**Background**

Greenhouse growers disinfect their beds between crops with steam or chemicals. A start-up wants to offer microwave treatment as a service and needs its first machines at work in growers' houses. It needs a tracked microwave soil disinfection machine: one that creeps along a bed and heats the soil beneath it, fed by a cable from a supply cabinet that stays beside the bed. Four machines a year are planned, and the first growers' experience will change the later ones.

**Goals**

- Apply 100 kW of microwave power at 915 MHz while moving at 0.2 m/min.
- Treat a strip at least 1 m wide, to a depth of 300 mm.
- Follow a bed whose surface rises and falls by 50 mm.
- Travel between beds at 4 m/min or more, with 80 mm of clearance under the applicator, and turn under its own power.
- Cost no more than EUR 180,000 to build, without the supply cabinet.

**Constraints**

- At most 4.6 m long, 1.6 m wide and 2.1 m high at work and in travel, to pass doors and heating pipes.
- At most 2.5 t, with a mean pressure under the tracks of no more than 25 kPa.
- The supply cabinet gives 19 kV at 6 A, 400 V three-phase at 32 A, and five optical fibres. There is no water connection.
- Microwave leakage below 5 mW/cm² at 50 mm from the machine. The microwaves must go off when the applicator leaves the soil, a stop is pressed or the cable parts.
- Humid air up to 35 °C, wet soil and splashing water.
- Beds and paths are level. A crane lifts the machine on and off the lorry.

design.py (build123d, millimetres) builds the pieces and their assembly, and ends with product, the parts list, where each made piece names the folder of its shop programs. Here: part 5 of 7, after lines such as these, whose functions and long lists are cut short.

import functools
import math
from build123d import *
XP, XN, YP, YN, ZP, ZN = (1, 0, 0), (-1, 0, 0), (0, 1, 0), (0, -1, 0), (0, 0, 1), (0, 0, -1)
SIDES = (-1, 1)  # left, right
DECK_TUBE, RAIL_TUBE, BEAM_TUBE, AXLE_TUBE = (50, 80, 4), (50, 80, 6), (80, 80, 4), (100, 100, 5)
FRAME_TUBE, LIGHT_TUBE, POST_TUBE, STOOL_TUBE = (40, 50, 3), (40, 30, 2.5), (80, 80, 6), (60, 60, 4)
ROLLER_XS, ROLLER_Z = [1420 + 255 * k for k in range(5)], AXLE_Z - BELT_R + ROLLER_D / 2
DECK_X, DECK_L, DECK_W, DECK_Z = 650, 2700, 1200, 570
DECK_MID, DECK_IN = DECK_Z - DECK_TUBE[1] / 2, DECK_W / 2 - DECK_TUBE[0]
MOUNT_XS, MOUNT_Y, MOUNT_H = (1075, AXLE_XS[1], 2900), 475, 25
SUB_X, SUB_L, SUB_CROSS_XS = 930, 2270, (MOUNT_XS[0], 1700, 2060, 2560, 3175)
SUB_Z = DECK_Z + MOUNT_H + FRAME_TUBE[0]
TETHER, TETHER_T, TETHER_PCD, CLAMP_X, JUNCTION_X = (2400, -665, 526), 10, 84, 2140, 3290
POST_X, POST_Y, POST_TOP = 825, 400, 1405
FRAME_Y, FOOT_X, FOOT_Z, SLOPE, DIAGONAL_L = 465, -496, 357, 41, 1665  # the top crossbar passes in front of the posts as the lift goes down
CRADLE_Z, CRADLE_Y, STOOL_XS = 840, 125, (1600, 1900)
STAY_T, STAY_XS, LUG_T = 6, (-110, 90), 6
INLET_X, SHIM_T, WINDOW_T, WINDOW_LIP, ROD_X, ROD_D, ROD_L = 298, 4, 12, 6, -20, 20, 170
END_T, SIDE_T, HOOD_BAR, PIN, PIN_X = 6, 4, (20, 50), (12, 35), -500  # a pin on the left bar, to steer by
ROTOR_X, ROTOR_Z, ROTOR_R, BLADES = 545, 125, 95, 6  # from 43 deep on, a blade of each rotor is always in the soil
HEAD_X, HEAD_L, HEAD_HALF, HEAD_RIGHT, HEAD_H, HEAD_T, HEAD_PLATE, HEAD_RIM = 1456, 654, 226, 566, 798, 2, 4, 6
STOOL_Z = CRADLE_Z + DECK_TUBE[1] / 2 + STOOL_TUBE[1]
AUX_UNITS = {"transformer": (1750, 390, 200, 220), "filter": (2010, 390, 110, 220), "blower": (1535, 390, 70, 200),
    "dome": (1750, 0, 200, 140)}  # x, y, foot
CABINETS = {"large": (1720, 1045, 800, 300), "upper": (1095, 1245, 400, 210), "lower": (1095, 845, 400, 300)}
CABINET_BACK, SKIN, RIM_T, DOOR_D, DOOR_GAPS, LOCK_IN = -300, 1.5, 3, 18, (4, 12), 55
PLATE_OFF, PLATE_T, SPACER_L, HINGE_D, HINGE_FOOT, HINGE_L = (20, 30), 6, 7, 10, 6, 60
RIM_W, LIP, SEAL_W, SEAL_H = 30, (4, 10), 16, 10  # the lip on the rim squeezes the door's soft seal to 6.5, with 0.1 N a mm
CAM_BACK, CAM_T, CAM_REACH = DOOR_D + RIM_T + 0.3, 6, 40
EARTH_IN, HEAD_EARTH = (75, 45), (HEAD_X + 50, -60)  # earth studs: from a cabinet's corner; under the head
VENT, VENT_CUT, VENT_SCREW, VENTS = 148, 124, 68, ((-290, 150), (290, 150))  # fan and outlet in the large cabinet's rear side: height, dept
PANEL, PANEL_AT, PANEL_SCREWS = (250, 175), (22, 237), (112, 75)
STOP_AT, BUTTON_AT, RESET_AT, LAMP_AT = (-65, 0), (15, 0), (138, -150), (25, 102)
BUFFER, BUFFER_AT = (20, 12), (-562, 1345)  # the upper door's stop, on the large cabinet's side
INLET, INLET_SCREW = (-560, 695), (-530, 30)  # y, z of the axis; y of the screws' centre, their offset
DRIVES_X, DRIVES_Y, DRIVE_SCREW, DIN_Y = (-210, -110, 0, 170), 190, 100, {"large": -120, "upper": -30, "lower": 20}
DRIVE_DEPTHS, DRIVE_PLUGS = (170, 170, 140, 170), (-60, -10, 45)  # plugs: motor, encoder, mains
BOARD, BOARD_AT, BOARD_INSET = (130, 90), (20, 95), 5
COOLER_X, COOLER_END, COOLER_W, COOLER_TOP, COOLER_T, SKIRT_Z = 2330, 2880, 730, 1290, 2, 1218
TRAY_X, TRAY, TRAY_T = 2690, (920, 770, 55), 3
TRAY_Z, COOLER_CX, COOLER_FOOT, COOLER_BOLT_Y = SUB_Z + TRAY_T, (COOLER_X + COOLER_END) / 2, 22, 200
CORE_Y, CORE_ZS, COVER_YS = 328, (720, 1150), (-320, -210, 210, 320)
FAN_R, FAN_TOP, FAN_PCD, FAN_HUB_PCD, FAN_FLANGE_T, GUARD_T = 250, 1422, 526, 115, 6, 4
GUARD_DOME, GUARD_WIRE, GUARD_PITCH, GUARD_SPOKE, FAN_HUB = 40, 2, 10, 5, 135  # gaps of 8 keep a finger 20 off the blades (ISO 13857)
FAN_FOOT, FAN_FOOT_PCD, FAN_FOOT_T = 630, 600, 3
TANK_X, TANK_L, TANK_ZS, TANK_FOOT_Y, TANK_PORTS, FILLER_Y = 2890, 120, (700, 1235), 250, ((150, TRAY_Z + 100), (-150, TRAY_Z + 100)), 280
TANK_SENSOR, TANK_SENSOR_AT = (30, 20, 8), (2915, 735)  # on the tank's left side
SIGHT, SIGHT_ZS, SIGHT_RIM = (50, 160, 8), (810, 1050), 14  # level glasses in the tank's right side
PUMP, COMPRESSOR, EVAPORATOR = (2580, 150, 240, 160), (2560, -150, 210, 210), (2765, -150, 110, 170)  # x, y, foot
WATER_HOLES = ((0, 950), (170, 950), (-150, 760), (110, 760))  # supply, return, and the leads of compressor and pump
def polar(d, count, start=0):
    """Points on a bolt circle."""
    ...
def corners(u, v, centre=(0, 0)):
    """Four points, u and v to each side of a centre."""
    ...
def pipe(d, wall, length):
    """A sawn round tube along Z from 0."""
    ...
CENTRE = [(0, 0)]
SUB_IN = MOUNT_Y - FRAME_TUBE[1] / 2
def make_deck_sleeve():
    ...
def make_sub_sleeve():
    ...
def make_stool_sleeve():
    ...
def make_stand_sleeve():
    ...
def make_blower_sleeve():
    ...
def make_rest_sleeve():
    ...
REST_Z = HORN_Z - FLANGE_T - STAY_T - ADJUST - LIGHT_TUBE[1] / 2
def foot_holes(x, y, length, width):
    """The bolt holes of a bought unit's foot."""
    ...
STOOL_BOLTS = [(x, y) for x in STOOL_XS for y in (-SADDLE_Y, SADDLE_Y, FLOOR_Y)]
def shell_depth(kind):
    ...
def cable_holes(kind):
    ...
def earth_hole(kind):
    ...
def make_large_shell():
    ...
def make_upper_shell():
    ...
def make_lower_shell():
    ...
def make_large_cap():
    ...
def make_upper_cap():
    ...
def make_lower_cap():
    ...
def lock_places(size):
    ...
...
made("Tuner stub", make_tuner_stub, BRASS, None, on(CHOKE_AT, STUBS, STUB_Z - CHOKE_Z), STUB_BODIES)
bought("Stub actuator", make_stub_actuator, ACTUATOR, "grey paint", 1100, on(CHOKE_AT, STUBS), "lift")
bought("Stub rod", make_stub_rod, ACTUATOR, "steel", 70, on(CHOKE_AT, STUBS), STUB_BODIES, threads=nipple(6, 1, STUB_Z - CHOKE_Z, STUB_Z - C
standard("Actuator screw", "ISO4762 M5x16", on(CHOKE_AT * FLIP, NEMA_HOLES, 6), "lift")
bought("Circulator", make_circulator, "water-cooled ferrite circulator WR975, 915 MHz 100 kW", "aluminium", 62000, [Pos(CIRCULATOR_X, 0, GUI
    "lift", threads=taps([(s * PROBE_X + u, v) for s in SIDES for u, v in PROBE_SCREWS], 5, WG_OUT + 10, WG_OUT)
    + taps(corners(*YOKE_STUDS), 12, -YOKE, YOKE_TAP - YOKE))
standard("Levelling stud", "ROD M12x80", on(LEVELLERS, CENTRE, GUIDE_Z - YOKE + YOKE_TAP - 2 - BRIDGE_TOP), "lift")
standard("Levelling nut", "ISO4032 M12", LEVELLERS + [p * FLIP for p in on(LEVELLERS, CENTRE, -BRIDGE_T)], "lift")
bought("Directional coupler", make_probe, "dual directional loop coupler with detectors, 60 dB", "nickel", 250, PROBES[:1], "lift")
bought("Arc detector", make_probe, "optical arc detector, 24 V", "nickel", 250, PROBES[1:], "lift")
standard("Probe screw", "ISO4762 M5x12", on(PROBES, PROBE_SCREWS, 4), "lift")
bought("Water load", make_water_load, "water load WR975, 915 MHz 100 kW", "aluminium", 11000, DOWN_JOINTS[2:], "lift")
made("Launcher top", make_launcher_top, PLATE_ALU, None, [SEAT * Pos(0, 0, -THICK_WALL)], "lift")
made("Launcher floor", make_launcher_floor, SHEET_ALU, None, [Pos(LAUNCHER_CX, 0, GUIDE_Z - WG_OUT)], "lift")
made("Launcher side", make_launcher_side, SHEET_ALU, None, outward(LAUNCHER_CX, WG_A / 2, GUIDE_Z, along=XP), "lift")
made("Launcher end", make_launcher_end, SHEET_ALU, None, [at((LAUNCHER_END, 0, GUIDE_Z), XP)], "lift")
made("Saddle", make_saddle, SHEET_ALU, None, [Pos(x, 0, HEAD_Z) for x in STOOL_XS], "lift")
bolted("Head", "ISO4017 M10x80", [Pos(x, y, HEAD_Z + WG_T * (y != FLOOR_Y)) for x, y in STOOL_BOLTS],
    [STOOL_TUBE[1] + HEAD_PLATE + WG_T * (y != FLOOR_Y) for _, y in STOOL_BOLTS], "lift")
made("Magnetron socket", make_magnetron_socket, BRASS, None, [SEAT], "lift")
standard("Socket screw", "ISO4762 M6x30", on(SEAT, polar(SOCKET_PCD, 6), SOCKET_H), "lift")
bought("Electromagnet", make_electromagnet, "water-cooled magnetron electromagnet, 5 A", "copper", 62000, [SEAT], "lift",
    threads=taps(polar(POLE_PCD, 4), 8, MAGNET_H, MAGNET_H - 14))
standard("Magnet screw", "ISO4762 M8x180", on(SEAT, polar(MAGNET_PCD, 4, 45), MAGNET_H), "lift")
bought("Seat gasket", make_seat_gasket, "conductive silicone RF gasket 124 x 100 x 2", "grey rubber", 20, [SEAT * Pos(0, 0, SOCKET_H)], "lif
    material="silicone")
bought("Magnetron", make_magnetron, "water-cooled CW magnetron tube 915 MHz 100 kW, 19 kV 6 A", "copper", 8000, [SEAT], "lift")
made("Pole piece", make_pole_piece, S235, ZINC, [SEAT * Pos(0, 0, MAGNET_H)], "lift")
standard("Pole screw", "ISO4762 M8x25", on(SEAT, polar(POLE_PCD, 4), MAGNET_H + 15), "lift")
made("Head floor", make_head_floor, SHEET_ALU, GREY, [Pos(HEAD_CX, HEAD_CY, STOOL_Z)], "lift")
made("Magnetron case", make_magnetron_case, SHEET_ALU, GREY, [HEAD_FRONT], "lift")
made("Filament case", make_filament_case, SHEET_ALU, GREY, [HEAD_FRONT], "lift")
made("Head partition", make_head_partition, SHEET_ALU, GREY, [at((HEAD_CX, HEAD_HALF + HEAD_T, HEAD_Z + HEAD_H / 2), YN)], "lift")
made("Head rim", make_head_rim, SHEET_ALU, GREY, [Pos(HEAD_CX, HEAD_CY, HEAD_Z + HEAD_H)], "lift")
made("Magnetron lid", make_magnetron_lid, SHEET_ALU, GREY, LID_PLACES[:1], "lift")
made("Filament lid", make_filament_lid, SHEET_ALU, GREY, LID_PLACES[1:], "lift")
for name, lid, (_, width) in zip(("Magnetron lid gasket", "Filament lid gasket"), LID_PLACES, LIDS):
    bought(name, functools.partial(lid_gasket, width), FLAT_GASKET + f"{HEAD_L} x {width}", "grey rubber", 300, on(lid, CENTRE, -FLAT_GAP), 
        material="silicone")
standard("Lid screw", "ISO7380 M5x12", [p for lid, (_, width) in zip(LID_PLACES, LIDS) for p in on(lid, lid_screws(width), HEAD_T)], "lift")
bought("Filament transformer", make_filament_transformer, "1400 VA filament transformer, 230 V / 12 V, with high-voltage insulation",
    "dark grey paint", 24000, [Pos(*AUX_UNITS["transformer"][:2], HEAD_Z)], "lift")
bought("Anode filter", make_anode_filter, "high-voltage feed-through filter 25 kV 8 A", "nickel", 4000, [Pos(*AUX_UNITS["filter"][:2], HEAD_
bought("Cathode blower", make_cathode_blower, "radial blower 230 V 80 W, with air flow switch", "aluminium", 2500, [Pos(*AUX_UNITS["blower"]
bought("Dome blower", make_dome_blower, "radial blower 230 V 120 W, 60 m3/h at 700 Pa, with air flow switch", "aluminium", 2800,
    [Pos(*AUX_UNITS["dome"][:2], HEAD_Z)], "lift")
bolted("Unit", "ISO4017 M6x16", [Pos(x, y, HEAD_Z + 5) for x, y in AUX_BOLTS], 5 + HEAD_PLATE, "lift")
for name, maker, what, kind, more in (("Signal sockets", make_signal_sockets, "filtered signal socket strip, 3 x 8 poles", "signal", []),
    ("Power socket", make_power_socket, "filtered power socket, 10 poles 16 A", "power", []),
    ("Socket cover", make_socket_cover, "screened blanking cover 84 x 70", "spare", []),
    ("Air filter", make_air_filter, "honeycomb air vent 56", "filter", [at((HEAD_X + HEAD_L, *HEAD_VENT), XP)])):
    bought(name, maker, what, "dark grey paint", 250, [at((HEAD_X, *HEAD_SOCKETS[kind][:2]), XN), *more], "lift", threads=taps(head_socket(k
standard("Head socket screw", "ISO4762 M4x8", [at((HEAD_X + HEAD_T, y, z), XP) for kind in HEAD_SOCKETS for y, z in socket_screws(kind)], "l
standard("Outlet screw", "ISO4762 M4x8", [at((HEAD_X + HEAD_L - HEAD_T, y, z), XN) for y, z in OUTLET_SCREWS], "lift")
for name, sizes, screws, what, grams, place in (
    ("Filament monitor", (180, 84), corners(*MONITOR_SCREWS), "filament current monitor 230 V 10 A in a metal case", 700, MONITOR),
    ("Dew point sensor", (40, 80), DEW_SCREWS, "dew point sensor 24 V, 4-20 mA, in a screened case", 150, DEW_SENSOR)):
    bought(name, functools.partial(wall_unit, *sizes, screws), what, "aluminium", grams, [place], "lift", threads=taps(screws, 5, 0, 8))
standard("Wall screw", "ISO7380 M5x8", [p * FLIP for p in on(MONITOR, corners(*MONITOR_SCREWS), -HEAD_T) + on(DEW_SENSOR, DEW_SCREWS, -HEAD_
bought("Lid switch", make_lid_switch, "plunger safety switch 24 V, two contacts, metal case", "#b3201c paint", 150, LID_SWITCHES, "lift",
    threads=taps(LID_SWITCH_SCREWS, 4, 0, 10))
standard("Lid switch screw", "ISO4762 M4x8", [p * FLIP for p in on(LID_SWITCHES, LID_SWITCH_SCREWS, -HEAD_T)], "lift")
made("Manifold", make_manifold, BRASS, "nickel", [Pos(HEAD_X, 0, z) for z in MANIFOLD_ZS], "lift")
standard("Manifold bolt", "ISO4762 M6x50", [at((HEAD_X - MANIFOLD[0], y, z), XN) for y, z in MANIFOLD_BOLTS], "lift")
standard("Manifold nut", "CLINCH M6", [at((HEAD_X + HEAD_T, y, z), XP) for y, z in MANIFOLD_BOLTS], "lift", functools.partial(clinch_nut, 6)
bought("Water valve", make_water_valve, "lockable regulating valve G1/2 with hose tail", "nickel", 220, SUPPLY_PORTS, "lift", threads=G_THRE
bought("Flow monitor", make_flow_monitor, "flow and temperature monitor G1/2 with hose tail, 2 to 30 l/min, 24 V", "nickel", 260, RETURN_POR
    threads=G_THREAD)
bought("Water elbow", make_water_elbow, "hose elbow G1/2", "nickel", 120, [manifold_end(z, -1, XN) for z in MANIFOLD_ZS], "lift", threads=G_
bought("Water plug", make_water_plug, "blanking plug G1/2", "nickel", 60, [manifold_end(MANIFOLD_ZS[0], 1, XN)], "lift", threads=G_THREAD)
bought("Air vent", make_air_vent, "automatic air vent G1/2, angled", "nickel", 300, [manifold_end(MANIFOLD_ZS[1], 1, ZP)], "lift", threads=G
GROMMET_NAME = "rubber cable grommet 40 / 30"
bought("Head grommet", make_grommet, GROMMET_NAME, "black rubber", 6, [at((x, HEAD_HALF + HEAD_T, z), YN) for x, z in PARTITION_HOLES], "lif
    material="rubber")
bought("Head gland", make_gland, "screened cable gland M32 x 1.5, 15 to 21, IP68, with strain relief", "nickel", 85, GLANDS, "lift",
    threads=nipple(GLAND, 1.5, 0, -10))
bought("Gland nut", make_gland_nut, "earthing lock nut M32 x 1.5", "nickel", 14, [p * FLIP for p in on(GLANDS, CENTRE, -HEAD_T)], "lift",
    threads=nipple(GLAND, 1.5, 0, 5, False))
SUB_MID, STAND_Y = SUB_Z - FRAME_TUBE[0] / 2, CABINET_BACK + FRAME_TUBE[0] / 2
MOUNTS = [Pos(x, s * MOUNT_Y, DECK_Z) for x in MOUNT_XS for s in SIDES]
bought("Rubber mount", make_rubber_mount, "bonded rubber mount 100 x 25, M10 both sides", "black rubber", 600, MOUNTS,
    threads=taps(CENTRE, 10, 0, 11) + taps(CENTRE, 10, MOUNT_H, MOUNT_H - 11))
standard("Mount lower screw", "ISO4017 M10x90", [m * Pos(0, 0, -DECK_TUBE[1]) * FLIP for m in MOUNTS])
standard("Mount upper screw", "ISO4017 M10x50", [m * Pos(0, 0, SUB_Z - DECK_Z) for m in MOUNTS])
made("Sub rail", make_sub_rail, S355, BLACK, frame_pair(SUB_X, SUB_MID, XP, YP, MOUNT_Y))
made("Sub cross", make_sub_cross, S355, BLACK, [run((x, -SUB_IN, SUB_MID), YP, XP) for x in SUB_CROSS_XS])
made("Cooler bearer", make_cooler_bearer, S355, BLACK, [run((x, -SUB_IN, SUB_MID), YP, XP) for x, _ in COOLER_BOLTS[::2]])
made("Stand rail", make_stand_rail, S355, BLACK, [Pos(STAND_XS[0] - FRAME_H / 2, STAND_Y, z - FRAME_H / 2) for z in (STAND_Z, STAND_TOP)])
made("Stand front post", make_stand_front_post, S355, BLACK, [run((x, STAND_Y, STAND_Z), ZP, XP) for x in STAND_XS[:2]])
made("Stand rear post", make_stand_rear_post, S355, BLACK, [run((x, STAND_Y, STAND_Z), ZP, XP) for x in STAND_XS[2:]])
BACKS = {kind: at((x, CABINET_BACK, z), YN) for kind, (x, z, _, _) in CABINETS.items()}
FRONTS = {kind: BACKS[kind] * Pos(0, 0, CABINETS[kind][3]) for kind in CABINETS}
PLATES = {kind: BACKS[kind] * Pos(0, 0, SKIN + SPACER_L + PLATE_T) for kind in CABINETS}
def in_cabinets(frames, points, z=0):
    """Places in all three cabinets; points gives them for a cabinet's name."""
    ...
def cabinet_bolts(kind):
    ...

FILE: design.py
for kind, makers in (("large", (make_large_shell, make_large_cap, make_large_door, make_large_mounting_plate)),
    ("upper", (make_upper_shell, make_upper_cap, make_upper_door, make_upper_mounting_plate)),
    ("lower", (make_lower_shell, make_lower_cap, make_lower_door, make_lower_mounting_plate))):
    x, z, size, _ = CABINETS[kind]
    made(f"{kind.title()} shell", makers[0], STAINLESS, None, [BACKS[kind]])
    made(f"{kind.title()} cap", makers[1], STAINLESS, None, [Pos(x, CABINET_BACK - shell_depth(kind) / 2, h) for h in (z - size / 2, z + size / 2 - SKIN)])
    made(f"{kind.title()} door", makers[2], STAINLESS, None, [FRONTS[kind] * Pos(DOOR_SHIFT, 0, 0) * FLIP], f"{kind} door")
    made(f"{kind.title()} mounting plate", makers[3], SHEET_ALU, None, [PLATES[kind] * Pos(0, 0, -PLATE_T)])
made("Large rim", make_large_rim, STAINLESS, None, [FRONTS["large"] * Pos(0, 0, -DOOR_D - RIM_T)])
made("Small rim", make_small_rim, STAINLESS, None, [FRONTS[kind] * Pos(0, 0, -DOOR_D - RIM_T) for kind in ("upper", "lower")])
for name, maker, kinds in (("Large lip", make_large_lip, ["large"]), ("Small lip", make_small_lip, ["upper", "lower"])):
    half = CABINETS[kinds[0]][2] / 2 - RIM_W
    made(name, maker, STAINLESS, None, [FRONTS[kind] * Rot(0, 0, 90 * k) * Pos(-half, half + LIP[0] / 2, -DOOR_D) for kind in kinds for k in range(4)])
DOORS = [f"{kind} door" for kind in CABINETS]
for name, kinds in (("Large seal", ["large"]), ("Small seal", ["upper", "lower"])):
    size = CABINETS[kinds[0]][2]
    bought(name, functools.partial(door_seal, size), f"self-adhesive soft EPDM foam door seal 16 x 10, 20 kPa at 35 %, for a door of {size}", "black rubber", size // 15,
        [FRONTS[kind] * Pos(0, 0, -SKIN - SEAL_H) for kind in kinds], [f"{kind} door" for kind in kinds], material="foam")
standard("Door buffer", "FOOT 20x12", [at((CABINETS["large"][0] - CABINETS["large"][2] / 2, *BUFFER_AT), XP)], maker=make_door_buffer)
HINGE, LOCK = "stainless weld-on hinge 60 with removable pin", "sealed quarter-turn lock 22 with friction spring and stops"
HINGES = [p * Rot(-90, 0, 0) for p in in_cabinets(FRONTS,
    lambda kind: [(CABINETS[kind][2] / 2 - DOOR_GAPS[1] + HINGE_FOOT, s * (CABINETS[kind][2] / 2 - 100)) for s in SIDES], HINGE_FOOT - DOOR_D)]
bought("Hinge leaf", make_hinge_leaf, HINGE, STAINLESS, 28, HINGES, material=STAINLESS)
bought("Hinge knuckle", make_hinge_knuckle, HINGE, STAINLESS, 13, HINGES, DOORS, material=STAINLESS)
LOCKS = {f"{kind} lock {k}": (kind, place) for kind in CABINETS for k, place in enumerate(on(FRONTS[kind], lock_places(CABINETS[kind][2])), 1)}
LOCK_PLACES, LOCK_DOORS = [place for _, place in LOCKS.values()], [f"{kind} door" for kind, _ in LOCKS.values()]
bought("Lock housing", make_lock_housing, LOCK, "chrome", 38, LOCK_PLACES, LOCK_DOORS, threads=nipple(22, 1.5, 0, -18))
bought("Lock insert", make_lock_insert, LOCK, "chrome", 28, LOCK_PLACES, list(LOCKS), threads=taps(CENTRE, 6, 0.3 - CAM_BACK - CAM_T, 9 - CAM_BACK))
bought("Lock nut", make_lock_nut, "earthing lock nut M22 x 1.5", ZINC, 8, [p * Pos(0, 0, -SKIN) * FLIP for p in LOCK_PLACES], LOCK_DOORS,
    threads=nipple(22, 1.5, 0, 4, False))
bought("Lock cam", make_lock_cam, "steel cam 40 for an 8 mm square, with lead-in ramps", ZINC, 25, on(LOCK_PLACES, CENTRE, -CAM_BACK), list(LOCKS))
standard("Cam screw", "ISO7380 M6x12", [p * Pos(0, 0, -CAM_BACK - CAM_T) * FLIP for p in LOCK_PLACES], list(LOCKS))
FAN_VENT, OUTLET_VENT = (at((CABINETS["large"][0] + CABINETS["large"][2] / 2, CABINET_BACK - deep, CABINETS["large"][1] + up), XP) for up, deep in VENTS)
VENT_TAPS = corners(VENT_SCREW, VENT_SCREW)
bought("Cabinet fan", functools.partial(cabinet_vent, 55), "filter fan 24 V 6 W, 55 m3/h, IP54", "light grey plastic", 500, [FAN_VENT],
    threads=taps(VENT_TAPS, 4, 0, 9.5))
bought("Cabinet outlet", functools.partial(cabinet_vent, 16), "outlet filter 148, IP54", "light grey plastic", 150, [OUTLET_VENT],
    threads=taps(VENT_TAPS, 4, 0, 9.5))
standard("Vent screw", "ISO4762 M4x10", [p * FLIP for p in on([FAN_VENT, OUTLET_VENT], VENT_TAPS, -SKIN)])
made("Plate spacer", make_plate_spacer, STAINLESS, None, in_cabinets(BACKS, cabinet_bolts, SKIN))
bolted("Cabinet", "ISO4017 M8x65", in_cabinets(PLATES, cabinet_bolts), PLATE_T + SPACER_L + SKIN + FRAME_TUBE[0])
bought("Cabinet grommet", make_cable_entry, "membrane cable grommet M40 for four cables, IP65, with strain relief", "black rubber", 12,
    in_cabinets(BACKS, cable_holes), material="rubber")
bought("Long DIN rail", functools.partial(din_rail, "large"), "DIN rail 35 x 7.5, 610 long", ZINC, 200, [PLATES["large"] * Pos(PLATE_OFF[0], DIN_Y["large"])])
bought("Short DIN rail", functools.partial(din_rail, "upper"), "DIN rail 35 x 7.5, 210 long", ZINC, 70,
    [PLATES[kind] * Pos(PLATE_OFF[0], DIN_Y[kind]) for kind in ("upper", "lower")])
standard("DIN screw", "ISO7380 M5x8", in_cabinets(PLATES, din_screws, 1))
MODULES = {  # cabinet, x, (width, height, depth), grams
    "Magnet breaker": ("large", -262, (36, 85, 75), 250, "circuit breaker 400 V 10 A, 2 poles"),
    "PLC": ("large", -160, (160, 100, 85), 600, "PLC 24 V with 24 inputs, 16 outputs, 6 analogue inputs, fieldbus and 5 V serial port"),
    "Arc trip": ("large", -71, (16, 100, 85), 110, "latching arc trip unit 24 V, 10 microseconds, with fibre output"),
    "Fibre converter": ("large", -40, (45, 100, 85), 200, "fibre-optic data converter 24 V, 2 fibres"),
    "Terminal strip": ("large", 26, (80, 60, 50), 250, "terminal strip, 12 ways 4 mm2"),
    "Drive breaker": ("large", 96, (54, 85, 75), 400, "circuit breaker 400 V 16 A, 3 poles"),
    "Blower breaker": ("large", 148, (45, 150, 95), 600, "motor circuit breaker 400 V with contactor, 24 V coil, set to 1.1 A"),
    "Fan breaker": ("large", 194, (45, 150, 95), 600, "motor circuit breaker 400 V with contactor, 24 V coil, set to 1.9 A"),
    "Pump breaker": ("large", 240, (45, 150, 95), 600, "motor circuit breaker 400 V with contactor, 24 V coil, set to 1.9 A"),
    "Compressor starter": ("large", 286, (45, 150, 95), 800, "motor circuit breaker 400 V with contactor, 24 V coil, set to 14 A"),
    "Safety relay": ("upper", -35, (90, 100, 110), 550, "configurable two-channel safety relay 24 V, 24 inputs, safety-edge inputs, 6 outputs with delay"),
    "Signal terminals": ("upper", 50, (70, 50, 45), 150, "terminal strip, 12 ways 1.5 mm2"),
    "Interlock link": ("upper", 105, (23, 100, 100), 160, "fail-safe two-channel fibre-optic interlock transmitter 24 V, PL e"),
    "Control breaker": ("lower", -66, (36, 85, 75), 250, "circuit breaker 400 V 6 A, 2 poles"),
    "Main breaker": ("lower", -19, (54, 85, 75), 400, "circuit breaker 400 V 32 A, 3 poles"),
    "Main contactor": ("lower", 33, (45, 85, 95), 450, "contactor 400 V 32 A, 24 V coil"),
    "Power supply": ("lower", 85, (54, 125, 125), 900, "power supply 400 V to 24 V 10 A")}
for name, (kind, x, sizes, grams, what) in MODULES.items():
    bought(name, functools.partial(din_module, *sizes), what + ", with clip for DIN rail", "light grey plastic", grams, [PLATES[kind] * Pos(x, DIN_Y[kind])])
DRIVE_PLACES = on(PLATES["large"], [(x, DRIVES_Y) for x in DRIVES_X])
bought("Servo drive", functools.partial(panel_drive, 70, DRIVE_DEPTHS[0]),
    "servo drive 400 V 2.6 A, 7.8 A peak, with brake output and safe torque off", "dark grey plastic", 1600, DRIVE_PLACES[:2])
bought("Lift inverter", functools.partial(panel_drive, 72, DRIVE_DEPTHS[2]), "inverter 400 V 750 W with brake output and safe torque off",
    "dark grey plastic", 1200, DRIVE_PLACES[2:3])
bought("Magnet supply", functools.partial(panel_drive, 160, DRIVE_DEPTHS[3]), "magnet and filament controller 400 V 2.5 kW", "aluminium", 6000,
    DRIVE_PLACES[3:])
standard("Panel screw", "ISO4762 M5x8", on(PLATES["large"], DRIVE_SCREWS, 3))
standard("Board standoff", "STANDOFF M3x12", on(PLATES["upper"], BOARD_POSTS, -PLATE_T), maker=functools.partial(pipe, 4.2, 0.6, 12))
BOARD_PLACE = PLATES["upper"] * Pos(*BOARD_AT, 12 - PLATE_T)
made("Tuner board", make_tuner_board, "FR4", "green plastic", [BOARD_PLACE])
standard("Board screw", "ISO4762 M3x8", on(BOARD_PLACE, BOARD_HOLES, 1.6))
bought("Touch panel", make_touch_panel, "touch panel 9 inch, 24 V", "#10141f plastic", 1100, on(FRONTS["large"], [PANEL_AT]), "large door",
    threads=taps(corners(*PANEL_SCREWS), 4, 0, 6))
standard("Touch panel screw", "ISO4762 M4x6", [p * FLIP for p in on(FRONTS["large"], corners(*PANEL_SCREWS, PANEL_AT), -SKIN)], "large door")
M22 = nipple(22, 1.5, 0, -20)
bought("Stop collar", make_stop_collar, "emergency stop collar 96", "#f0a21c plastic", 15, on(FRONTS["upper"], [STOP_AT]), "upper door")

bought("Stop button", make_stop_button, "emergency stop button 22 mm, two break contacts", "#b3201c plastic", 70, on(FRONTS["upper"], [STOP_AT]),
    "upper door", threads=M22)
for name, maker, point, what, finish in (("Start button", make_push_button, BUTTON_AT, "push button", "black plastic"),
    ("Reset button", make_flush_button, RESET_AT, "flush push button", "#b3201c plastic"),
    ("Ready lamp", make_push_button, LAMP_AT, "indicator lamp", "white plastic")):
    bought(name, maker, what + " 22 mm, 24 V", finish, 40, on(FRONTS["upper"], [point]), "upper door", threads=M22)
bought("Lock ring", make_lock_ring, "lock ring M22 x 1.5", "black plastic", 3,
    [p * FLIP for p in on(FRONTS["upper"], [STOP_AT, BUTTON_AT, RESET_AT, LAMP_AT], -SKIN)], "upper door", threads=nipple(22, 1.5, 0, 6, False))
INLET_WALL = CABINETS["lower"][0] - CABINETS["lower"][2] / 2
INLET_PLACE = at((INLET_WALL, *INLET), XN)
bought("Power inlet", make_power_inlet, "wall inlet IEC 60309, 400 V 32 A", "#c8222a plastic", 600, [INLET_PLACE], threads=taps(INLET_TAPS, 5, 0, 12))
bought("Power plug", make_power_plug, "coupler IEC 60309, 400 V 32 A", "#5a6075 plastic", 400, [INLET_PLACE])
standard("Inlet screw", "ISO4762 M5x12", [p * FLIP for p in on(INLET_PLACE, INLET_TAPS, -SKIN)])
TETHER_PLACE = Pos(*TETHER) * Pos(0, 0, TETHER_T)
bought("Tether socket", make_tether_socket, "hybrid socket 25 kV, 400 V 32 A, 5 fibres", "aluminium", 900, [TETHER_PLACE], threads=nipple(60, 2, -22, -40))
bought("Tether plug", make_tether_plug, "hybrid plug 25 kV, 400 V 32 A, 5 fibres, with strain relief", "#8d8f95 paint", 2200, [TETHER_PLACE],
    threads=nipple(60, 2, -24, -42, False))
bolted("Tether", "ISO4017 M6x25", on(TETHER_PLACE, polar(TETHER_PCD, 4, 45), 8), 8 + TETHER_T)
ON_RAIL = [Pos(x, -DECK_IN - DECK_TUBE[0] / 2, DECK_Z) for x in (CLAMP_X, JUNCTION_X)]
bought("Cable clamp", make_cable_clamp, "cable clamp 22", "white plastic", 60, ON_RAIL[:1])
bought("Junction box", make_junction_box, "junction box for the safety edge", "white plastic", 150, ON_RAIL[1:])
standard("Deck screw", "ISO4762 M5x12", on(ON_RAIL, DECK_SCREWS, 5))

# Cooler
FAN, FAN_NAME = Pos(COOLER_CX, 0, FAN_TOP + FAN_FLANGE_T), "axial fan 500 with external-rotor motor, 400 V 750 W"
COOLER_ENDS = [Pos(COOLER_X, 0, TRAY_Z), at((COOLER_END, 0, TRAY_Z), ZP, XN)]
made("Cooler tray", make_cooler_tray, STAINLESS, None, [Pos(TRAY_X, 0, SUB_Z)])
made("Cooler front", make_cooler_front, "steel DC01", BLUE, COOLER_ENDS[:1])
made("Cooler rear", make_cooler_rear, "steel DC01", BLUE, COOLER_ENDS[1:])
bolted("Cooler", "ISO4017 M8x55", [Pos(x, y, TRAY_Z + COOLER_T) for x, y in COOLER_BOLTS], COOLER_T + TRAY_T + FRAME_TUBE[0])
bought("Cooler core", make_cooler_core, "finned condenser coil 546 x 580 x 60, 17 kW", "#9a979e paint", 16000,
    [Pos(COOLER_CX, s * CORE_Y, TRAY_Z + 10) for s in SIDES],
       threads=[thread(6, (s * CORE[0] / 2, 0, z - TRAY_Z - 10), (s * (CORE[0] / 2 - 12), 0, z - TRAY_Z - 10)) for s in SIDES for z in CORE_ZS])
standard("Core screw", "ISO7380 M6x12", [at((x, s * CORE_Y, z), way) for x, way in ((COOLER_X, XN), (COOLER_END, XP)) for s in SIDES for z in CORE_ZS])
bought("Cooler grommet", make_grommet, GROMMET_NAME, "black rubber", 6, [at((COOLER_X + COOLER_T, y, z), XN) for y, z in WATER_HOLES], material="rubber")
bought("Water pump", make_water_pump, "centrifugal pump 400 V 750 W, 60 l/min at 4 bar, with flow switch", "dark grey paint", 14000,
    [at((*PUMP[:2], TRAY_Z), ZP, XN)])
bolted("Pump", "ISO4017 M6x16", [Pos(x, y, TRAY_Z + 5) for x, y in foot_holes(*PUMP)], 5 + TRAY_T)
bought("Compressor", make_compressor, "digital scroll compressor 400 V 7.5 kW, modulating from 2.6 to 26 kW of cooling, with pressure switches", BLACK, 61000,
    [Pos(*COMPRESSOR[:2], TRAY_Z)])
bought("Evaporator", make_evaporator, "brazed plate evaporator 26 kW with drier, expansion valve and water temperature sensor", STAINLESS, 12000,
    [Pos(*EVAPORATOR[:2], TRAY_Z)])
bolted("Chiller", "ISO4017 M8x20", [Pos(x, y, TRAY_Z + 5) for x, y in CHILLER_BOLTS], 5 + TRAY_T)
made("Cooler cover", make_cooler_cover, "steel DC01", BLUE, [Pos(COOLER_CX, 0, COOLER_TOP)])
standard("Clinch nut", "CLINCH M5", [at((x, y, COOLER_TOP - 2 * COOLER_T), ZN) for x, y in COVER_SCREWS], maker=functools.partial(clinch_nut, 5))
standard("Cover screw", "ISO7380 M5x8", [Pos(x, y, COOLER_TOP) for x, y in COVER_SCREWS])
FAN_SEAT = Pos(COOLER_CX, 0, COOLER_TOP + FAN_FOOT_T)
made("Fan foot", make_fan_foot, "steel DC01", BLUE, on(FAN_SEAT, CENTRE, -FAN_FOOT_T))
bolted("Fan foot", "ISO7380 M6x16", on(FAN_SEAT, FAN_BOLTS), FAN_FOOT_T + COOLER_T)
made("Fan ring", make_fan_ring, "steel DC01", BLUE, [FAN_SEAT])
made("Fan flange", make_fan_flange, S235, BLUE, [Pos(COOLER_CX, 0, FAN_TOP)])
bought("Fan guard", make_fan_guard, "welded wire guard with motor mount for an axial fan 500, gaps of 8", BLACK, 1200, [FAN], material="steel")
standard("Guard screw", "ISO7380 M6x10", on(FAN, polar(FAN_PCD, 8, 22.5), GUARD_T) + on(FAN, polar(FAN_HUB_PCD, 4, 45), GUARD_DOME + GUARD_T))
bought("Fan motor", make_fan_motor, FAN_NAME, BLACK, 5000, [FAN], threads=taps(polar(FAN_HUB_PCD, 4, 45), 6, GUARD_DOME, GUARD_DOME - 12))
bought("Fan wheel", make_fan_wheel, FAN_NAME, BLACK, 4000, [FAN], "fan")
TANK_CX = TANK_X + TANK_L / 2
made("Tank shell", make_tank_shell, STAINLESS, BLUE, [Pos(TANK_X, 0, TANK_ZS[0] + COOLER_T)])
made("Tank front", make_tank_front, STAINLESS, BLUE, [at((TANK_X, 0, sum(TANK_ZS) / 2), XP)])
made("Tank floor", make_tank_floor, STAINLESS, BLUE, [Pos(TANK_CX, 0, TANK_ZS[0])])
made("Tank top", make_tank_top, STAINLESS, BLUE, [Pos(TANK_CX, 0, TANK_ZS[1] - COOLER_T)])
made("Tank port", make_tank_port, STAINLESS, None, [at((TANK_X + 6, y, z), XN) for y, z in TANK_PORTS])
made("Tank neck", make_tank_neck, STAINLESS, BLUE, [Pos(TANK_CX, FILLER_Y, TANK_ZS[1])])
bought("Sight glass", make_sight_glass, "weld-on stainless level sight glass 160 x 50", STAINLESS, 260,
    [at((TANK_CX, COOLER_W / 2, z), YP) for z in SIGHT_ZS], material=STAINLESS)
made("Tank foot", make_tank_foot, STAINLESS, BLUE, [Pos(TANK_BOLTS[0][0], s * TANK_FOOT_Y, TRAY_Z) for s in SIDES])
bolted("Tank", "ISO4017 M8x16", [Pos(x, y, TRAY_Z + TRAY_T) for x, y in TANK_BOLTS], 2 * TRAY_T)
made("Tank lug", make_tank_lug, STAINLESS, BLUE, [Pos(COOLER_END, y, TANK_ZS[1]) for y, _ in TANK_LUGS])
bolted("Lug", "ISO4017 M8x16", [at((COOLER_END + TRAY_T, y, z), XP) for y, z in TANK_LUGS], TRAY_T + COOLER_T)
bought("Tank sensor", make_tank_sensor, "self-adhesive surface temperature sensor Pt100, IP65", "black plastic", 15,
    [at((TANK_SENSOR_AT[0], -COOLER_W / 2, TANK_SENSOR_AT[1]), YN)])
bought("Filler cap", make_filler_cap, "vented push-on rubber cap 60", "black rubber", 40, [Pos(TANK_CX, FILLER_Y, TANK_ZS[1] + 25)], material="rubber EPDM")

# Sleeves in the frames' tubes, and earth studs
made("Deck sleeve", make_deck_sleeve, S235, BLACK, on(MOUNTS, CENTRE, -DECK_TUBE[1]))
made("Sub sleeve", make_sub_sleeve, S235, BLACK, on(MOUNTS, CENTRE, MOUNT_H))
made("Stand sleeve", make_stand_sleeve, S235, BLACK, in_cabinets(BACKS, cabinet_bolts, -FRAME_TUBE[0]) + on(Pos(), COOLER_BOLTS, SUB_Z - FRAME_TUBE[0]))
made("Stool sleeve", make_stool_sleeve, S235, BLACK, on(Pos(), STOOL_BOLTS, STOOL_Z - STOOL_TUBE[1]), "lift")
made("Blower sleeve", make_blower_sleeve, S235, BLACK, [seat * FLIP for seat in BLOWER_SEATS], "lift")
made("Rest sleeve", make_rest_sleeve, S235, BLACK, [Pos(x, s * FRAME_Y, REST_Z - LIGHT_TUBE[1] / 2) for s in SIDES for x in STAY_XS], "lift")
EARTHS = {**{kind: BACKS[kind] * Pos(*earth_hole(kind), SKIN) for kind in CABINETS}, "head": at((*HEAD_EARTH, STOOL_Z), ZN),
    "subframe": at((SUB_X + 30, -SUB_IN, SUB_MID), YP),
          "deck": at((POST_X + BEAM_TUBE[0] / 2, -380, DECK_MID), XP), "cradle": at((1290, -CRADLE_Y - DECK_TUBE[0] / 2, CRADLE_Z), YN),
          **{f"{kind} door": FRONTS[kind] * Pos(size / 2 - 110, 55 - size / 2, -SKIN) * FLIP for kind, (_, _, size, _) in CABINETS.items()},
          "cooler": at((COOLER_X, -270, TRAY_Z + 90), XN)}
EARTH_BODIES = ["lift" if where in ("cradle", "head") else where if "door" in where else "chassis" for where in EARTHS]
CLINCHED = [SKIN] * len(CABINETS) + [HEAD_PLATE]  # the first studs are pressed through sheets of these thicknesses
standard("Clinch stud", "STUD M6x20", [place * Pos(0, 0, -t) for place, t in zip(EARTHS.values(), CLINCHED)], EARTH_BODIES[:len(CLINCHED)], make_clinch_stud)
bought("Earth stud", make_earth_stud, "earthing weld stud M6 x 16 with a flange of 15, stainless", STAINLESS, 6,
    list(EARTHS.values())[len(CLINCHED):], EARTH_BODIES[len(CLINCHED):], material=STAINLESS, threads=nipple(6, 1, 2, 16))
bought("Earth nut", make_earth_nut, "serrated flange lock nut DIN 6923 M6", "zinc steel", 3, on(list(EARTHS.values()), CENTRE, 2), EARTH_BODIES,
    threads=nipple(6, 1, 0, 6, False))


# ---------------------------------------------------------------- joins
# Each piece is joined to those copies of the others that it touches. MIG on carbon steel, TIG on stainless and aluminium.

WELDS = {
    "Track top": ["Track outer plate", "Track inner plate"], "Bulkhead": ["Track outer plate", "Track inner plate", "Track top"],
    "Drive plate": ["Bulkhead", "Track top", "Drive rib"], "Right drive plate": ["Bulkhead", "Track top", "Drive rib"],
    "Drive rib": ["Bulkhead", "Track inner plate"],
    "Fork guide": ["Track outer plate", "Track inner plate"], "Track pad": ["Track inner plate"], "Idler disc": ["Idler hub"], "Fork cheek": ["Fork back"],
    "Deck rail": ["Deck end", "Deck cross", "Deck beam", "Tie loop", "Tether bracket"], "Deck leg": ["Deck beam", "Axle beam"],
    "Deck girder": ["Deck leg", "Girder strut"], "Girder strut": ["Deck beam", "Deck cross"], "Axle flange": ["Axle beam"], "Rear bumper": ["Deck end"],
    "Guide post": ["Deck beam", "Post gusset", "Rail pad", "Switch bracket"], "Post gusset": ["Deck beam"], "Jack plate": ["Deck beam", "Deck cross"],
    "Sub rail": ["Sub cross", "Cooler bearer"], "Stand rail": ["Sub cross", "Stand front post", "Stand rear post"],
    "Diagonal": ["Frame foot", "Upright", "Frame tie", "Horn prop", "Horn rest", "Crossbar"],
    "Upright": ["Frame tie", "Blower bar", "Upper arm", "Lower arm"], "Horn rest": ["Horn prop"],
    "Guide hanger": ["Crossbar", "Guide lug"], "Hood cross": ["Frame foot", "Hood bar", "Bumper arm", "Sensor arm"],
    "Hood beam": ["Upright", "Hood bar", "Sensor arm"], "Steering pin": ["Hood bar"], "Hood fin": ["Hood deck", "Chamber wall"],
    "Carriage bar": ["Upper arm", "Cradle beam"],
    "Cradle beam": ["Lower arm", "Cradle rail"], "Cradle rail": ["Head stool", "Nut plate", "Circulator bridge"], "Side strip": ["Side plate"],
    "Hood deck": ["Chamber wall", "Rotor shroud"], "Hood end": ["Hood deck", "Chamber wall", "Rotor shroud"],
    "Rotor tube": ["Rotor disc", "Rotor blade", "Rotor hub"],
    "Horn face": ["Horn side", "Long vane", "Short vane"], "Mouth flange": ["Horn face", "Horn side"],
    "Elbow cheek": ["Elbow back", "Load elbow back", "Elbow throat"], "Air stub": ["Elbow back"],
    "Tee plate": ["Tee front", "Tee corner"], "Tuner side": ["Tuner top", "Tuner floor"], "Launcher side": ["Launcher top", "Launcher floor", "Launcher end"],
    "Launcher floor": ["Launcher end", "Saddle"], "Launcher top": ["Launcher end"],
    "Flange": ["Horn face", "Horn side", "Elbow cheek", "Elbow back", "Load elbow back", "Elbow throat", "Tee plate", "Tee front", "Tee corner",
               "Tuner top", "Tuner side", "Tuner floor"], "Launcher flange": ["Launcher top", "Launcher floor", "Launcher side"],
    "Head partition": ["Head floor", "Magnetron case", "Filament case"], "Magnetron case": ["Head floor", "Head rim"],
    "Filament case": ["Head floor", "Head rim"],
    "Large shell": ["Large cap", "Large rim"], "Upper shell": ["Upper cap", "Small rim"], "Lower shell": ["Lower cap", "Small rim"],
    "Large lip": ["Large rim"], "Small lip": ["Small rim"], "Hinge leaf": ["Large rim", "Small rim"],
    "Hinge knuckle": ["Large door", "Upper door", "Lower door"],
    "Fan ring": ["Fan foot", "Fan flange"], "Tank shell": ["Tank front", "Tank floor", "Tank top", "Sight glass"],
    "Tank front": ["Tank floor", "Tank top", "Tank port"], "Tank neck": ["Tank top"], "Tank foot": ["Tank floor"], "Tank lug": ["Tank top"],
    "Air port": ["Tuner floor"],
    "Deck sleeve": ["Deck cross", "Deck beam"], "Sub sleeve": ["Sub rail"], "Stand sleeve": ["Stand front post", "Stand rear post", "Cooler bearer"],
    "Stool sleeve": ["Head stool"], "Blower sleeve": ["Blower bar"], "Rest sleeve": ["Horn rest"],
    "Earth stud": ["Sub rail", "Deck beam", "Cradle rail", "Large door", "Upper door", "Lower door", "Cooler front"]}
CAP_SEAMS = [[cap, rim, "weld"] for kind, rim in zip(CABINETS, copies("Large rim") + copies("Small rim")) for cap in copies(f"{kind.title()} cap")]
PRESSED = {  # the inner rings sit on k5 journals, which are drawn at their nominal size
    "Roller outer ring": ["Roller"], "Roller inner ring": ["Roller axle"], "Idler outer ring": ["Idler hub"], "Idler inner ring": ["Idler axle"],
    "Rotor outer ring": ["Rotor hub"], "Rotor inner ring": ["Rotor stub"], "Jack seal": ["Jack housing"], "Contact ring": ["Choke block"],
    "Thrust cup": ["Jack housing"], "Thrust cone": ["Lead screw"], "Jack key": ["Lead screw"], "Board standoff": ["Upper mounting plate"],
    "Cabinet grommet": ["Large shell", "Upper shell", "Lower shell"], "Clinch nut": ["Cooler front", "Cooler rear"], "Manifold nut": ["Magnetron case"],
    "Clinch stud": ["Large shell", "Upper shell", "Lower shell", "Head floor"], "Filler cap": ["Tank neck"],
    "Power plug": ["Power inlet"]}  # plugged in, and latched by the coupler's lid
CLAMPED = {name: ["Long DIN rail", "Short DIN rail"] for name in MODULES}  # by the modules' rail clips
RESTING = {"Slate absorber": ["Chamber wall"]}  # on the ledges, shut in by the side plates
GLUED = {"Safety edge": ["Front bumper", "Rear bumper"], "Large seal": ["Large door"], "Small seal": ["Upper door", "Lower door"],
    "Door buffer": ["Large shell"], "Tank sensor": ["Tank shell"]}

# ---------------------------------------------------------------- order of assembly
# Screws in tapped holes and plain nuts take medium threadlocker, and pipe threads sealant; these aren't listed as joins


def put(what, way=None, travel=1500, **more):
    """A step. what: copies, groups (@), or the name of a piece for all its copies."""
    names = [c for each in ([what] if isinstance(what, str) else what) for c in (copies(each) if each in PLACES else [each])]
    return {"put": names, **({"from": list(way), "travel": travel} if way else {}), **more}


def group(name, *steps):
    return {"group": name, "steps": [s for each in steps for s in (each if isinstance(each, list) else [each])]}


def own_z(copy, sense=1):
    name, _, number = copy.rpartition("-")
    return tuple(round(sense * v, 4) for v in Plane(PLACES[name][int(number) - 1]).z_dir)


def axially(what, travel, sense=1, along=()):
    """Steps in which copies come in along their own axes; along: pieces whose copies come with them, one for one."""
    names, ways = put(what)["put"], {}
    for copy in names:
        ways.setdefault(own_z(copy, sense), []).extend([copy, *(f"{other}-{copy.rpartition('-')[2]}" for other in along)])
    return [put(each, way, travel) for way, each in ways.items()]


def in_rows(what, travel, rows=None):
    """Steps in which screws or nuts come in along their axes, a row at a time, or else singly."""
    names = put(what)["put"]
    return [step for start, end in rows or zip(range(len(names)), range(1, len(names) + 1)) for step in axially(names[start:end], travel)]


def round_corner(what, travel, *moves):
    """A step for screws or nuts that are brought to their axis from the side."""
    names = put(what)["put"]
    return put(names, path=[[travel * v for v in own_z(names[0])], *map(list, moves)])


def bolting(name, travel, k=0, count=1, rows=((0, None),), nut_travel=20):
    """Bolts, then their nuts."""
    return in_rows(share(f"{name} bolt", k, count), travel, rows) + in_rows(share(f"{name} nut", k, count), nut_travel, rows)


def earth(where):
    k = list(EARTHS).index(where) + 1
    return (axially(f"Clinch stud-{k}", 40, -1) if k <= len(CLINCHED) else axially(f"Earth stud-{k - len(CLINCHED)}", 40)) + axially(f"Earth nut-{k}", 40)


def wheel(name, k, count, *core):
    """The steps that put a wheel's bearings into it."""
    return [*core, *axially(share(f"{name} outer ring", k, count), 150, along=[f"{name} inner ring"])]


def track_unit(k):
    out, inward, n = (0, SIDES[k], 0), (0, -SIDES[k], 0), len(ROLLER_XS)
    nuts, locks, guides, cheeks = (share(name, k) for name in ("Rod nut", "Rod lock nut", "Fork guide", "Fork cheek"))
    inner, outer = (guides[2:], guides[:2]) if k == 0 else (guides[:2], guides[2:])
    steps = [put(share("Track inner plate", k)), put(share("Track pad", k), inward), put(inner, out), put(share("Track top", k), out),
        put(share("Bulkhead", k), out), put(share("Drive rib", k), out), put(("Drive plate", "Right drive plate")[k], out),
             group(f"outer plate {k}", put(share("Track outer plate", k)), put(outer, inward)), put(f"@outer plate {k}", out),
             put(share("Slide rail", k), ZP), put(share("Slide screw", k), ZN, 300),
             group(f"idler {k}", wheel("Idler", k, 2, put(share("Idler hub", k)), *axially(share("Idler disc", k), 300),
                 put(share("Idler axle", k), out)), axially(share("Idler collar", k), 100)),
             group(f"tensioner {k}", put(share("Fork back", k)), put(cheeks, XN), put(share("Tension rod", k), XP), put(nuts[0], XN),
                 put(locks[0], XN), put(f"Spring seat-{k + 1}", XP), put(nuts[1], XP), put(locks[1], XP),
                   put(share("Recoil spring", k), XP), put(f"Spring seat-{k + 3}", XP), put(nuts[2], XP),
                   put([f"Adjuster barrel-{k + 1}", f"Adjuster ram-{k + 1}"], XP),
                   put(f"@idler {k}", XN), put(share("Idler shim", k), XN, 100), axially(share("Idler screw", k), 60)),
             put(f"@tensioner {k}", XN), round_corner(share("Adjuster screw", k), 60, (0, 0, -400))]
    for i in range(k * n, (k + 1) * n):
        steps += [group(f"roller {i}", wheel("Roller", i, 2 * n, put(f"Roller-{i + 1}"), put(f"Roller axle-{i + 1}", out)),
            axially(share("Shield collar", i, 2 * n), 100)), put(f"@roller {i}", ZN), put(share("Roller shim", i, 2 * n), ZN, 100)]
    steps += [*axially(share("Roller screw", k), 60), put(share("Track hatch", k), out), *axially(share("Hatch screw", k), 30),
              put([f"{name}-{k + 1}" for name in ("Drive spindle", "Drive hub", "Drive sun")], out), *axially(share("Drive screw", k), 150),
              put(share("Sprocket", k), out), *axially(share("Sprocket screw", k), 200),
              put([f"Track motor-{k + 1}", f"Track rotor-{k + 1}"], inward), *axially(share("Motor screw", k), 250),
              put(share("Track belt", k), in_place="wound")]  # the closed belt is levered on from the side while the idler is drawn back
    return group(f"{HANDS[k]} track", steps)


def flanges(kind, k=None):
    """The copies of the flange that a part of the waveguide takes."""
    kinds = [each for each, places in FLANGES.items() for _ in places]
    names = [c for c, each in zip(copies("Flange"), kinds) if each == kind]
    return names if k is None else [names[k]]


def horn(k):
    faces, sides = share("Horn face", k), share("Horn side", k)
    return group(f"horn {k}", put(faces[0]), put(share("Long vane", k) + share("Short vane", k), XP), put(faces[1], XP), put(sides[0], YP),
        put(sides[1], YN), put(flanges("horn", k), ZP), put(share("Mouth flange", k), ZN), axially(share("Horn plug", k), 20))


def elbow(k):
    cheeks, back = share("Elbow cheek", k, 3), (copies("Elbow back") + copies("Load elbow back"))[k]
    return group(f"elbow {k}", put(cheeks[0]), put([back, f"Elbow throat-{k + 1}"], own_z(cheeks[0])), put(cheeks[1], own_z(cheeks[0])),
        axially(flanges("elbow foot", k) + flanges("elbow side", k), 300, -1),
                 [put(f"Air stub-{k + 1}", ZP)] if k < 2 else [put("Half gasket-5", ZN), put("Half gasket-6", YN)])


def cabinet(kind, k):
    name, caps = kind.title(), copies(f"{kind.title()} cap")
    rim, rail = ("Large rim-1", "Long DIN rail-1") if k == 0 else (f"Small rim-{k}", f"Short DIN rail-{k}")
    modules = [put(m, XP) for m, sizes in MODULES.items() if sizes[0] == kind]
    holes_before = sum(len(cable_holes(each)) for each in list(CABINETS)[:k])
    in_box = {"lower": [put("Power inlet", XN), round_corner("Inlet screw", 90, (0, 0, 60), (0, -300, 0))]}
    on_plate = {"large": [put(["Servo drive", "Lift inverter", "Magnet supply"], YN), put("Panel screw", YN, 250)],
        "upper": [put("Board standoff", YP), put("Tuner board", YN), put("Board screw", YN, 30)]}
    after_plate = {"large": [put(["Cabinet fan", "Cabinet outlet"], XP, 100), round_corner("Vent screw", 45, (0, -400, 0))]}
    lips, seal = (copies("Large lip"), "Large seal-1") if k == 0 else (share("Small lip", k - 1), f"Small seal-{k}")

    def locks(*names):
        return [f"{name}-{number}" for name in names for number, (where, _) in enumerate(LOCKS.values(), 1) if where == kind]

    on_door = {"large": [put("Touch panel", YN), put("Touch panel screw", YP, 80)],
        "upper": [put("Stop collar", YN), put(["Stop button", "Start button", "Reset button", "Ready lamp"], YN), put("Lock ring", YP, 80)]}
    return [group(f"{kind} box", put(f"{name} shell"), earth(kind), put(caps[0], ZN), put(caps[1], ZP), put(rim, YN), put(lips[::2], YN),
        put(lips[1::2], YN), put(copies("Cabinet grommet")[holes_before:holes_before + len(cable_holes(kind))], YP), in_box.get(kind, [])),
            put(f"@{kind} box", YN), put(share("Plate spacer", k, 3), YN),
            group(f"{kind} plate", put(f"{name} mounting plate"), on_plate.get(kind, []), put(rail, YN), put(share("DIN screw", k, 3), YN, 30),
                modules), put(f"@{kind} plate", YN), put(share("Cabinet bolt", k, 3), YN, 400),
            *(round_corner(nut, 20, (-60, 0, 0)) if k == 0 else put(nut, YP, 20) for nut in share("Cabinet nut", k, 3)),
            *after_plate.get(kind, []),
            group(f"{kind} door", put(f"{name} door"), earth(f"{kind} door"), put(seal, YP), on_door.get(kind, []),
                put(locks("Lock housing", "Lock insert"), YN), put(locks("Lock nut"), YP), put(locks("Lock cam"), YP), put(locks("Cam screw"), YP)),
            put(f"@{kind} door", path=[[CAM_REACH + RIM_W - LOCK_IN + 1, 0, 0], [0, -800, 0]]),  # the hinges are welded on earlier, and the door is hung with its locks open
            put(share("Hinge leaf", k, 3) + share("Hinge knuckle", k, 3), YN)]


def front_frame():
    def side(k):
        one = lambda name: f"{name}-{k + 1}"
        return group(f"frame side {k}", put(one("Diagonal")), put(one("Frame foot"), ZN), put(one("Upright"), ZN), put(one("Frame tie"), YN),
            put(one("Horn prop"), ZP), put(one("Horn rest"), ZP),
                     put([one("Upper arm"), one("Lower arm")], XP))

    return group("lifted frame", side(0), put("@frame side 0"), put(["Crossbar", "Blower bar"], YP), side(1), put("@frame side 1", YP),
        put("Guide hanger", XN), put("Guide lug", XN), put(["Hood cross", "Hood beam"], ZN), axially("Hood bar", 300), put("Steering pin", ZP, 100),
                 put(["Bumper arm", "Sensor arm"], ZN), put("Cradle beam", XP), axially("Carriage bar", 300), put("Cradle rail", XP), put("Head stool", ZP),
                 put("Nut plate", ZN), put("Circulator bridge", ZP),
                 put(["Stool sleeve", "Rest sleeve"], ZP, 150), put("Blower sleeve", XN, 150), earth("cradle"))


def rotor(k):
    return group(ROTORS[k], put(f"Rotor tube-{k + 1}"), put(f"Rotor disc-{k + 1}", YP),
        [put(blade, [round(v, 4) for v in Plane(PLACES["Rotor blade"][k * BLADES + i]).y_dir], 200) for i, blade in enumerate(share("Rotor blade", k))],
                 wheel("Rotor", k, 2, *axially(share("Rotor hub", k), 200)), axially(share("Rotor stub", k), 100), axially(share("Rotor shim", k), 100))


FLANGE_ROWS, MOUTH_ROWS = ((0, 7), (7, 14), (14, 16), (16, 18)), ((9, 15), (0, 9), (15, 24))


def flange_bolts(joint, travel=48):
    """A row at a time; the rear pair under a horn's flange comes in from behind."""
    bolts = share("Flange bolt", joint, 7)
    last = [round_corner(bolts[16:], travel, (60, 0, 0))] if joint < 2 else in_rows(bolts, travel, FLANGE_ROWS[3:])
    return in_rows(bolts, travel, FLANGE_ROWS[:3]) + last + in_rows(share("Flange nut", joint, 7), 13, FLANGE_ROWS)


def tuner_bolts():
    """The carriage stands beside this joint, so the lower row of nuts is brought in from behind, under the flange."""
    nuts = share("Flange nut", 6, 7)
    return [*in_rows(share("Flange bolt", 6, 7), 125, FLANGE_ROWS), round_corner(nuts[slice(*FLANGE_ROWS[1])], 13, (0, 0, -80), (160, 0, 0)),
        *in_rows(nuts, 80, FLANGE_ROWS[:1] + FLANGE_ROWS[2:])]


ORDER = group("machine",
    # deck, jack and guides
    put("Deck rail-1"), put(["Deck end", "Deck cross", "Deck beam"], YP), put("Deck rail-2", YP), put(["Deck leg", "Girder strut"], ZN),
    put("Deck girder", ZN), put("Axle beam", ZN),
    axially("Axle flange", 300, -1), put("Rear bumper", XP), put("Tie loop", ZN),
    put("Tether bracket", YN), put(["Guide post", "Jack plate"], ZP), put("Post gusset", ZP), axially("Rail pad", 300), put("Switch bracket", ZP),
    put("Deck sleeve", ZP), earth("deck"),
    put(["Lift gearmotor", "Lift output"], path=[[0, 175, 0], [0, 0, -600]]),
    group("jack", put("Jack housing"), put("Grease nipple", XN, 30), put(["Thrust cup", "Thrust cone"], ZP), put("Jack seal", ZP),
        put(["Lead screw", "Lead nut"], ZP), put("Jack key", XP, 100)),
    put("@jack", ZP), in_rows("Jack screw", 42), put("Screw stop-2", ZN, 300), put("Stop screw-2", ZN, 60),
    put("Lift switch", XP, 100), put("Switch nut", XP, 60),
    axially("Guide rail", 300), axially("Rail screw", 100), put("Guide block", ZP, 800),
    put("Rubber mount", ZP), put("Mount lower screw", ZN, 200),
    # tracks
    track_unit(0), put("@left track", YN), track_unit(1), put("@right track", YP), axially("Track screw", 60),
    # subframe
    group("subframe", put("Sub rail-1"), put(["Sub cross", "Cooler bearer"], YP), put("Sub rail-2", YP), put("Stand rail-1", ZP),
        put(["Stand front post", "Stand rear post"], ZP), put("Stand rail-2", ZP),
        put("Sub sleeve", ZP), axially("Stand sleeve", 300), earth("subframe")),
    put("@subframe", ZP), put("Mount upper screw", ZP, 100),
    # the hood stands on the floor, the lifted frame is lowered over it, and a crane sets both on the jack
    group("hood", put("Hood deck"), put("Chamber wall", ZN), put("Hood fin", ZN), put("Rotor shroud-1", XN), put("Rotor shroud-2", XP), put("Hood end-1", YN),
        put("Hood end-2", YP), put("Shroud brush", ZN), axially("Brush screw", 30), put("Mouth gasket", ZP),
        horn(0), put("@horn 0", ZP), horn(1), put("@horn 1", ZP), [step for k in range(2) for step in bolting("Mouth", 140, k, 2, MOUTH_ROWS)],
        [round_corner(share("Side detector", k), -END_T - SIDE_T - 1, (0, 0, 200)) for k in range(2)], put("Soil probe", ZP, 200), bolting("Soil probe", 60),
        put("Slate absorber", YN), [step for k in range(2) for step in (rotor(k), put(f"@{ROTORS[k]}", ZN))], put("Side plate-1", YN),
        group("right side plate", put("Side plate-2"), put("Side strip", YP)), put("@right side plate", YP), axially(["Side screw", "Rotor screw"], 50)),
    group("lifted", front_frame(), put("@lifted frame"), put(["Soil sensor", "Leakage detector"], ZN), put("Sensor screw", ZN, 60),
        put("Air blower", XN), put("Blower screw", XP, 70)),
    group("applicator", put("@hood"), put("@lifted", ZP), axially("Hood screw", 50)),
    put("@applicator", path=[[0, 0, 200], [-90, 0, 0], [0, 0, 1800]]), put("Lead nut screw", ZP, 300), put("Screw stop-1", ZP), put("Stop screw-1", ZP, 60),
    axially("Carriage shim", 300), axially("Carriage plate", 300), axially("Carriage screw", 40),
    [put(f"{name}-{k + 1}", (0, s, 0)) for k, s in enumerate(SIDES) for name in ("Stay packer", "Horn stay")], bolting("Stay", 60, rows=((0, 2), (2, 4))),
    put("Front bumper", ZP), put("Bumper screw", ZP, 40), put("Safety edge-1", XN), put("Safety edge-2", XP),
    # circulator, tuner and head
    group("isolator", put("Circulator"), elbow(2), put("@elbow 2", YP), flange_bolts(5), put("Water load", ZN), flange_bolts(2),
        put("Levelling stud", ZN, 100), put(share("Levelling nut", 0), ZN, 100)),
    put("@isolator", path=[[0, 0, 60], [50, 0, 0], [0, 0, 1400]]), put(share("Levelling nut", 1), ZN, 60),
    group("tuner", put("Tuner floor"), put("Tuner side", ZP), put("Tuner top", ZP), axially(flanges("tuner"), 300, -1), put("Half gasket-2", XN),
        put("Half gasket-3", XP), put("Air port", ZN),
        group("choke", put("Choke block"), put("Stub bush", ZP), put("Contact ring", ZP)), put("@choke", ZN), put("Choke screw", ZN, 150),
        [step for k in range(1, 4) for step in (group(f"stub {k}", put([f"Stub actuator-{k}", f"Stub rod-{k}"]), put(f"Tuner stub-{k}", ZP)),
            put(f"@stub {k}", ZN))], put("Actuator screw", ZN, 300)),
    put("@tuner", path=[[-40, 0, 0], [0, 0, -45], [-1600, 0, 0]]),
    tuner_bolts(), put(["Directional coupler", "Arc detector"], ZP), put("Probe screw", ZP, 80),
    group("head", put("Head floor"), earth("head"), put("Head partition", ZP),
        group("case", put("Magnetron case"), put("Manifold nut", XP, 30)), put("@case", YN), put("Filament case", YP),
        put("Head rim", ZP), axially("Head grommet", 60), axially("Head gland", 60), round_corner(copies("Gland nut")[:-1], 60, (0, 0, 800)),
        round_corner(copies("Gland nut")[-1], 60, (0, 0, 800)), put("Dome blower", ZP), bolting("Unit", 900, 3, len(AUX_UNITS)),
        group("launcher", put("Launcher floor"), put("Launcher side", ZP), put("Launcher top", ZP), put("Launcher end", XP),
            put("Launcher flange", XN), put("Saddle", ZN), put("Half gasket-4", XN)),
        put("@launcher", path=[[30, 0, 0], [0, 0, 1000]]),
        # the fittings are screwed in on the bench, where they can swing; each manifold then bolts on from outside
        group("supply manifold", put("Manifold-1"), axially(["Water valve", "Water elbow-1", "Water plug"], 60)), put("@supply manifold", XN),
        group("return manifold", put("Manifold-2"), axially(["Flow monitor", "Water elbow-2", "Air vent"], 60)), put("@return manifold", XN),
        put("Manifold bolt", XN, 150),
        put(["Signal sockets", "Power socket", "Socket cover", "Air filter-1"], XN), round_corner("Head socket screw", 60, (0, 0, 800)),
        round_corner("Filament monitor", 40, (0, 0, 600)), round_corner("Dew point sensor", 40, (0, 0, 600)), axially("Wall screw", 30),
        put("Air filter-2", XP), round_corner("Outlet screw", 60, (0, 0, 600)), axially("Lid switch", 60),
        [round_corner(share("Lid switch screw", k), 60, (0, 0, 600)) for k in range(2)],
        put(["Filament transformer", "Anode filter", "Cathode blower"], ZP), [step for k in range(3) for step in bolting("Unit", 900, k, len(AUX_UNITS))]),
    put("@head", ZP), bolting("Head", 900), in_rows("Launcher bolt", 45, FLANGE_ROWS[:2] + FLANGE_ROWS[3:]),
    round_corner(copies("Launcher bolt")[slice(*FLANGE_ROWS[2])], 45, (0, -60, 0), (-150, 0, 0), (0, 0, 1000)),
    # window, splitter and elbows
    [put(each, path=[[-WINDOW_T - 1, 0, 0], [0, 0, 1500]]) for each in ("Shim-4", "Shim-3", "Window frame", "Window", "Shim-2", "Shim-1")],
    group("splitter", put("Tee plate-1"), put(["Tee front", "Tee corner"], ZP), put("Tee plate-2", ZP), axially(flanges("tee"), 300, -1),
        put("Rod sleeve", XP), put("Dividing rod", ZP), axially("Rod washer", 100), axially("Dividing rod nut", 100), axially("Rod elbow", 100),
        put("Half gasket-1", XP)),
    put("@splitter", ZP), in_rows("Window bolt", 88, FLANGE_ROWS), round_corner(copies("Window nut")[:7], 30, (0, 0, -60)),
    in_rows("Window nut", 30, FLANGE_ROWS[1:]), put(["Full gasket-1", "Full gasket-2"], ZP, 40), put("Full gasket-3", YN, 150), put("Full gasket-4", YP, 150),
    [step for k, s in enumerate(SIDES) for step in (elbow(k), put(f"@elbow {k}", (0, s * 0.7071, 0.7071)), *flange_bolts(k), *flange_bolts(3 + k))],
    # magnetron
    put("Magnetron socket", ZP), put("Socket screw", ZP, 800), put("Electromagnet", ZP), put("Magnet screw", ZP, 800), put("Seat gasket", ZP),
    put("Magnetron", ZP), put("Pole piece", ZP), put("Pole screw", ZP, 800),
    put(["Magnetron lid gasket", "Filament lid gasket"], ZP), put(["Magnetron lid", "Filament lid"], ZP), put("Lid screw", ZP, 30),
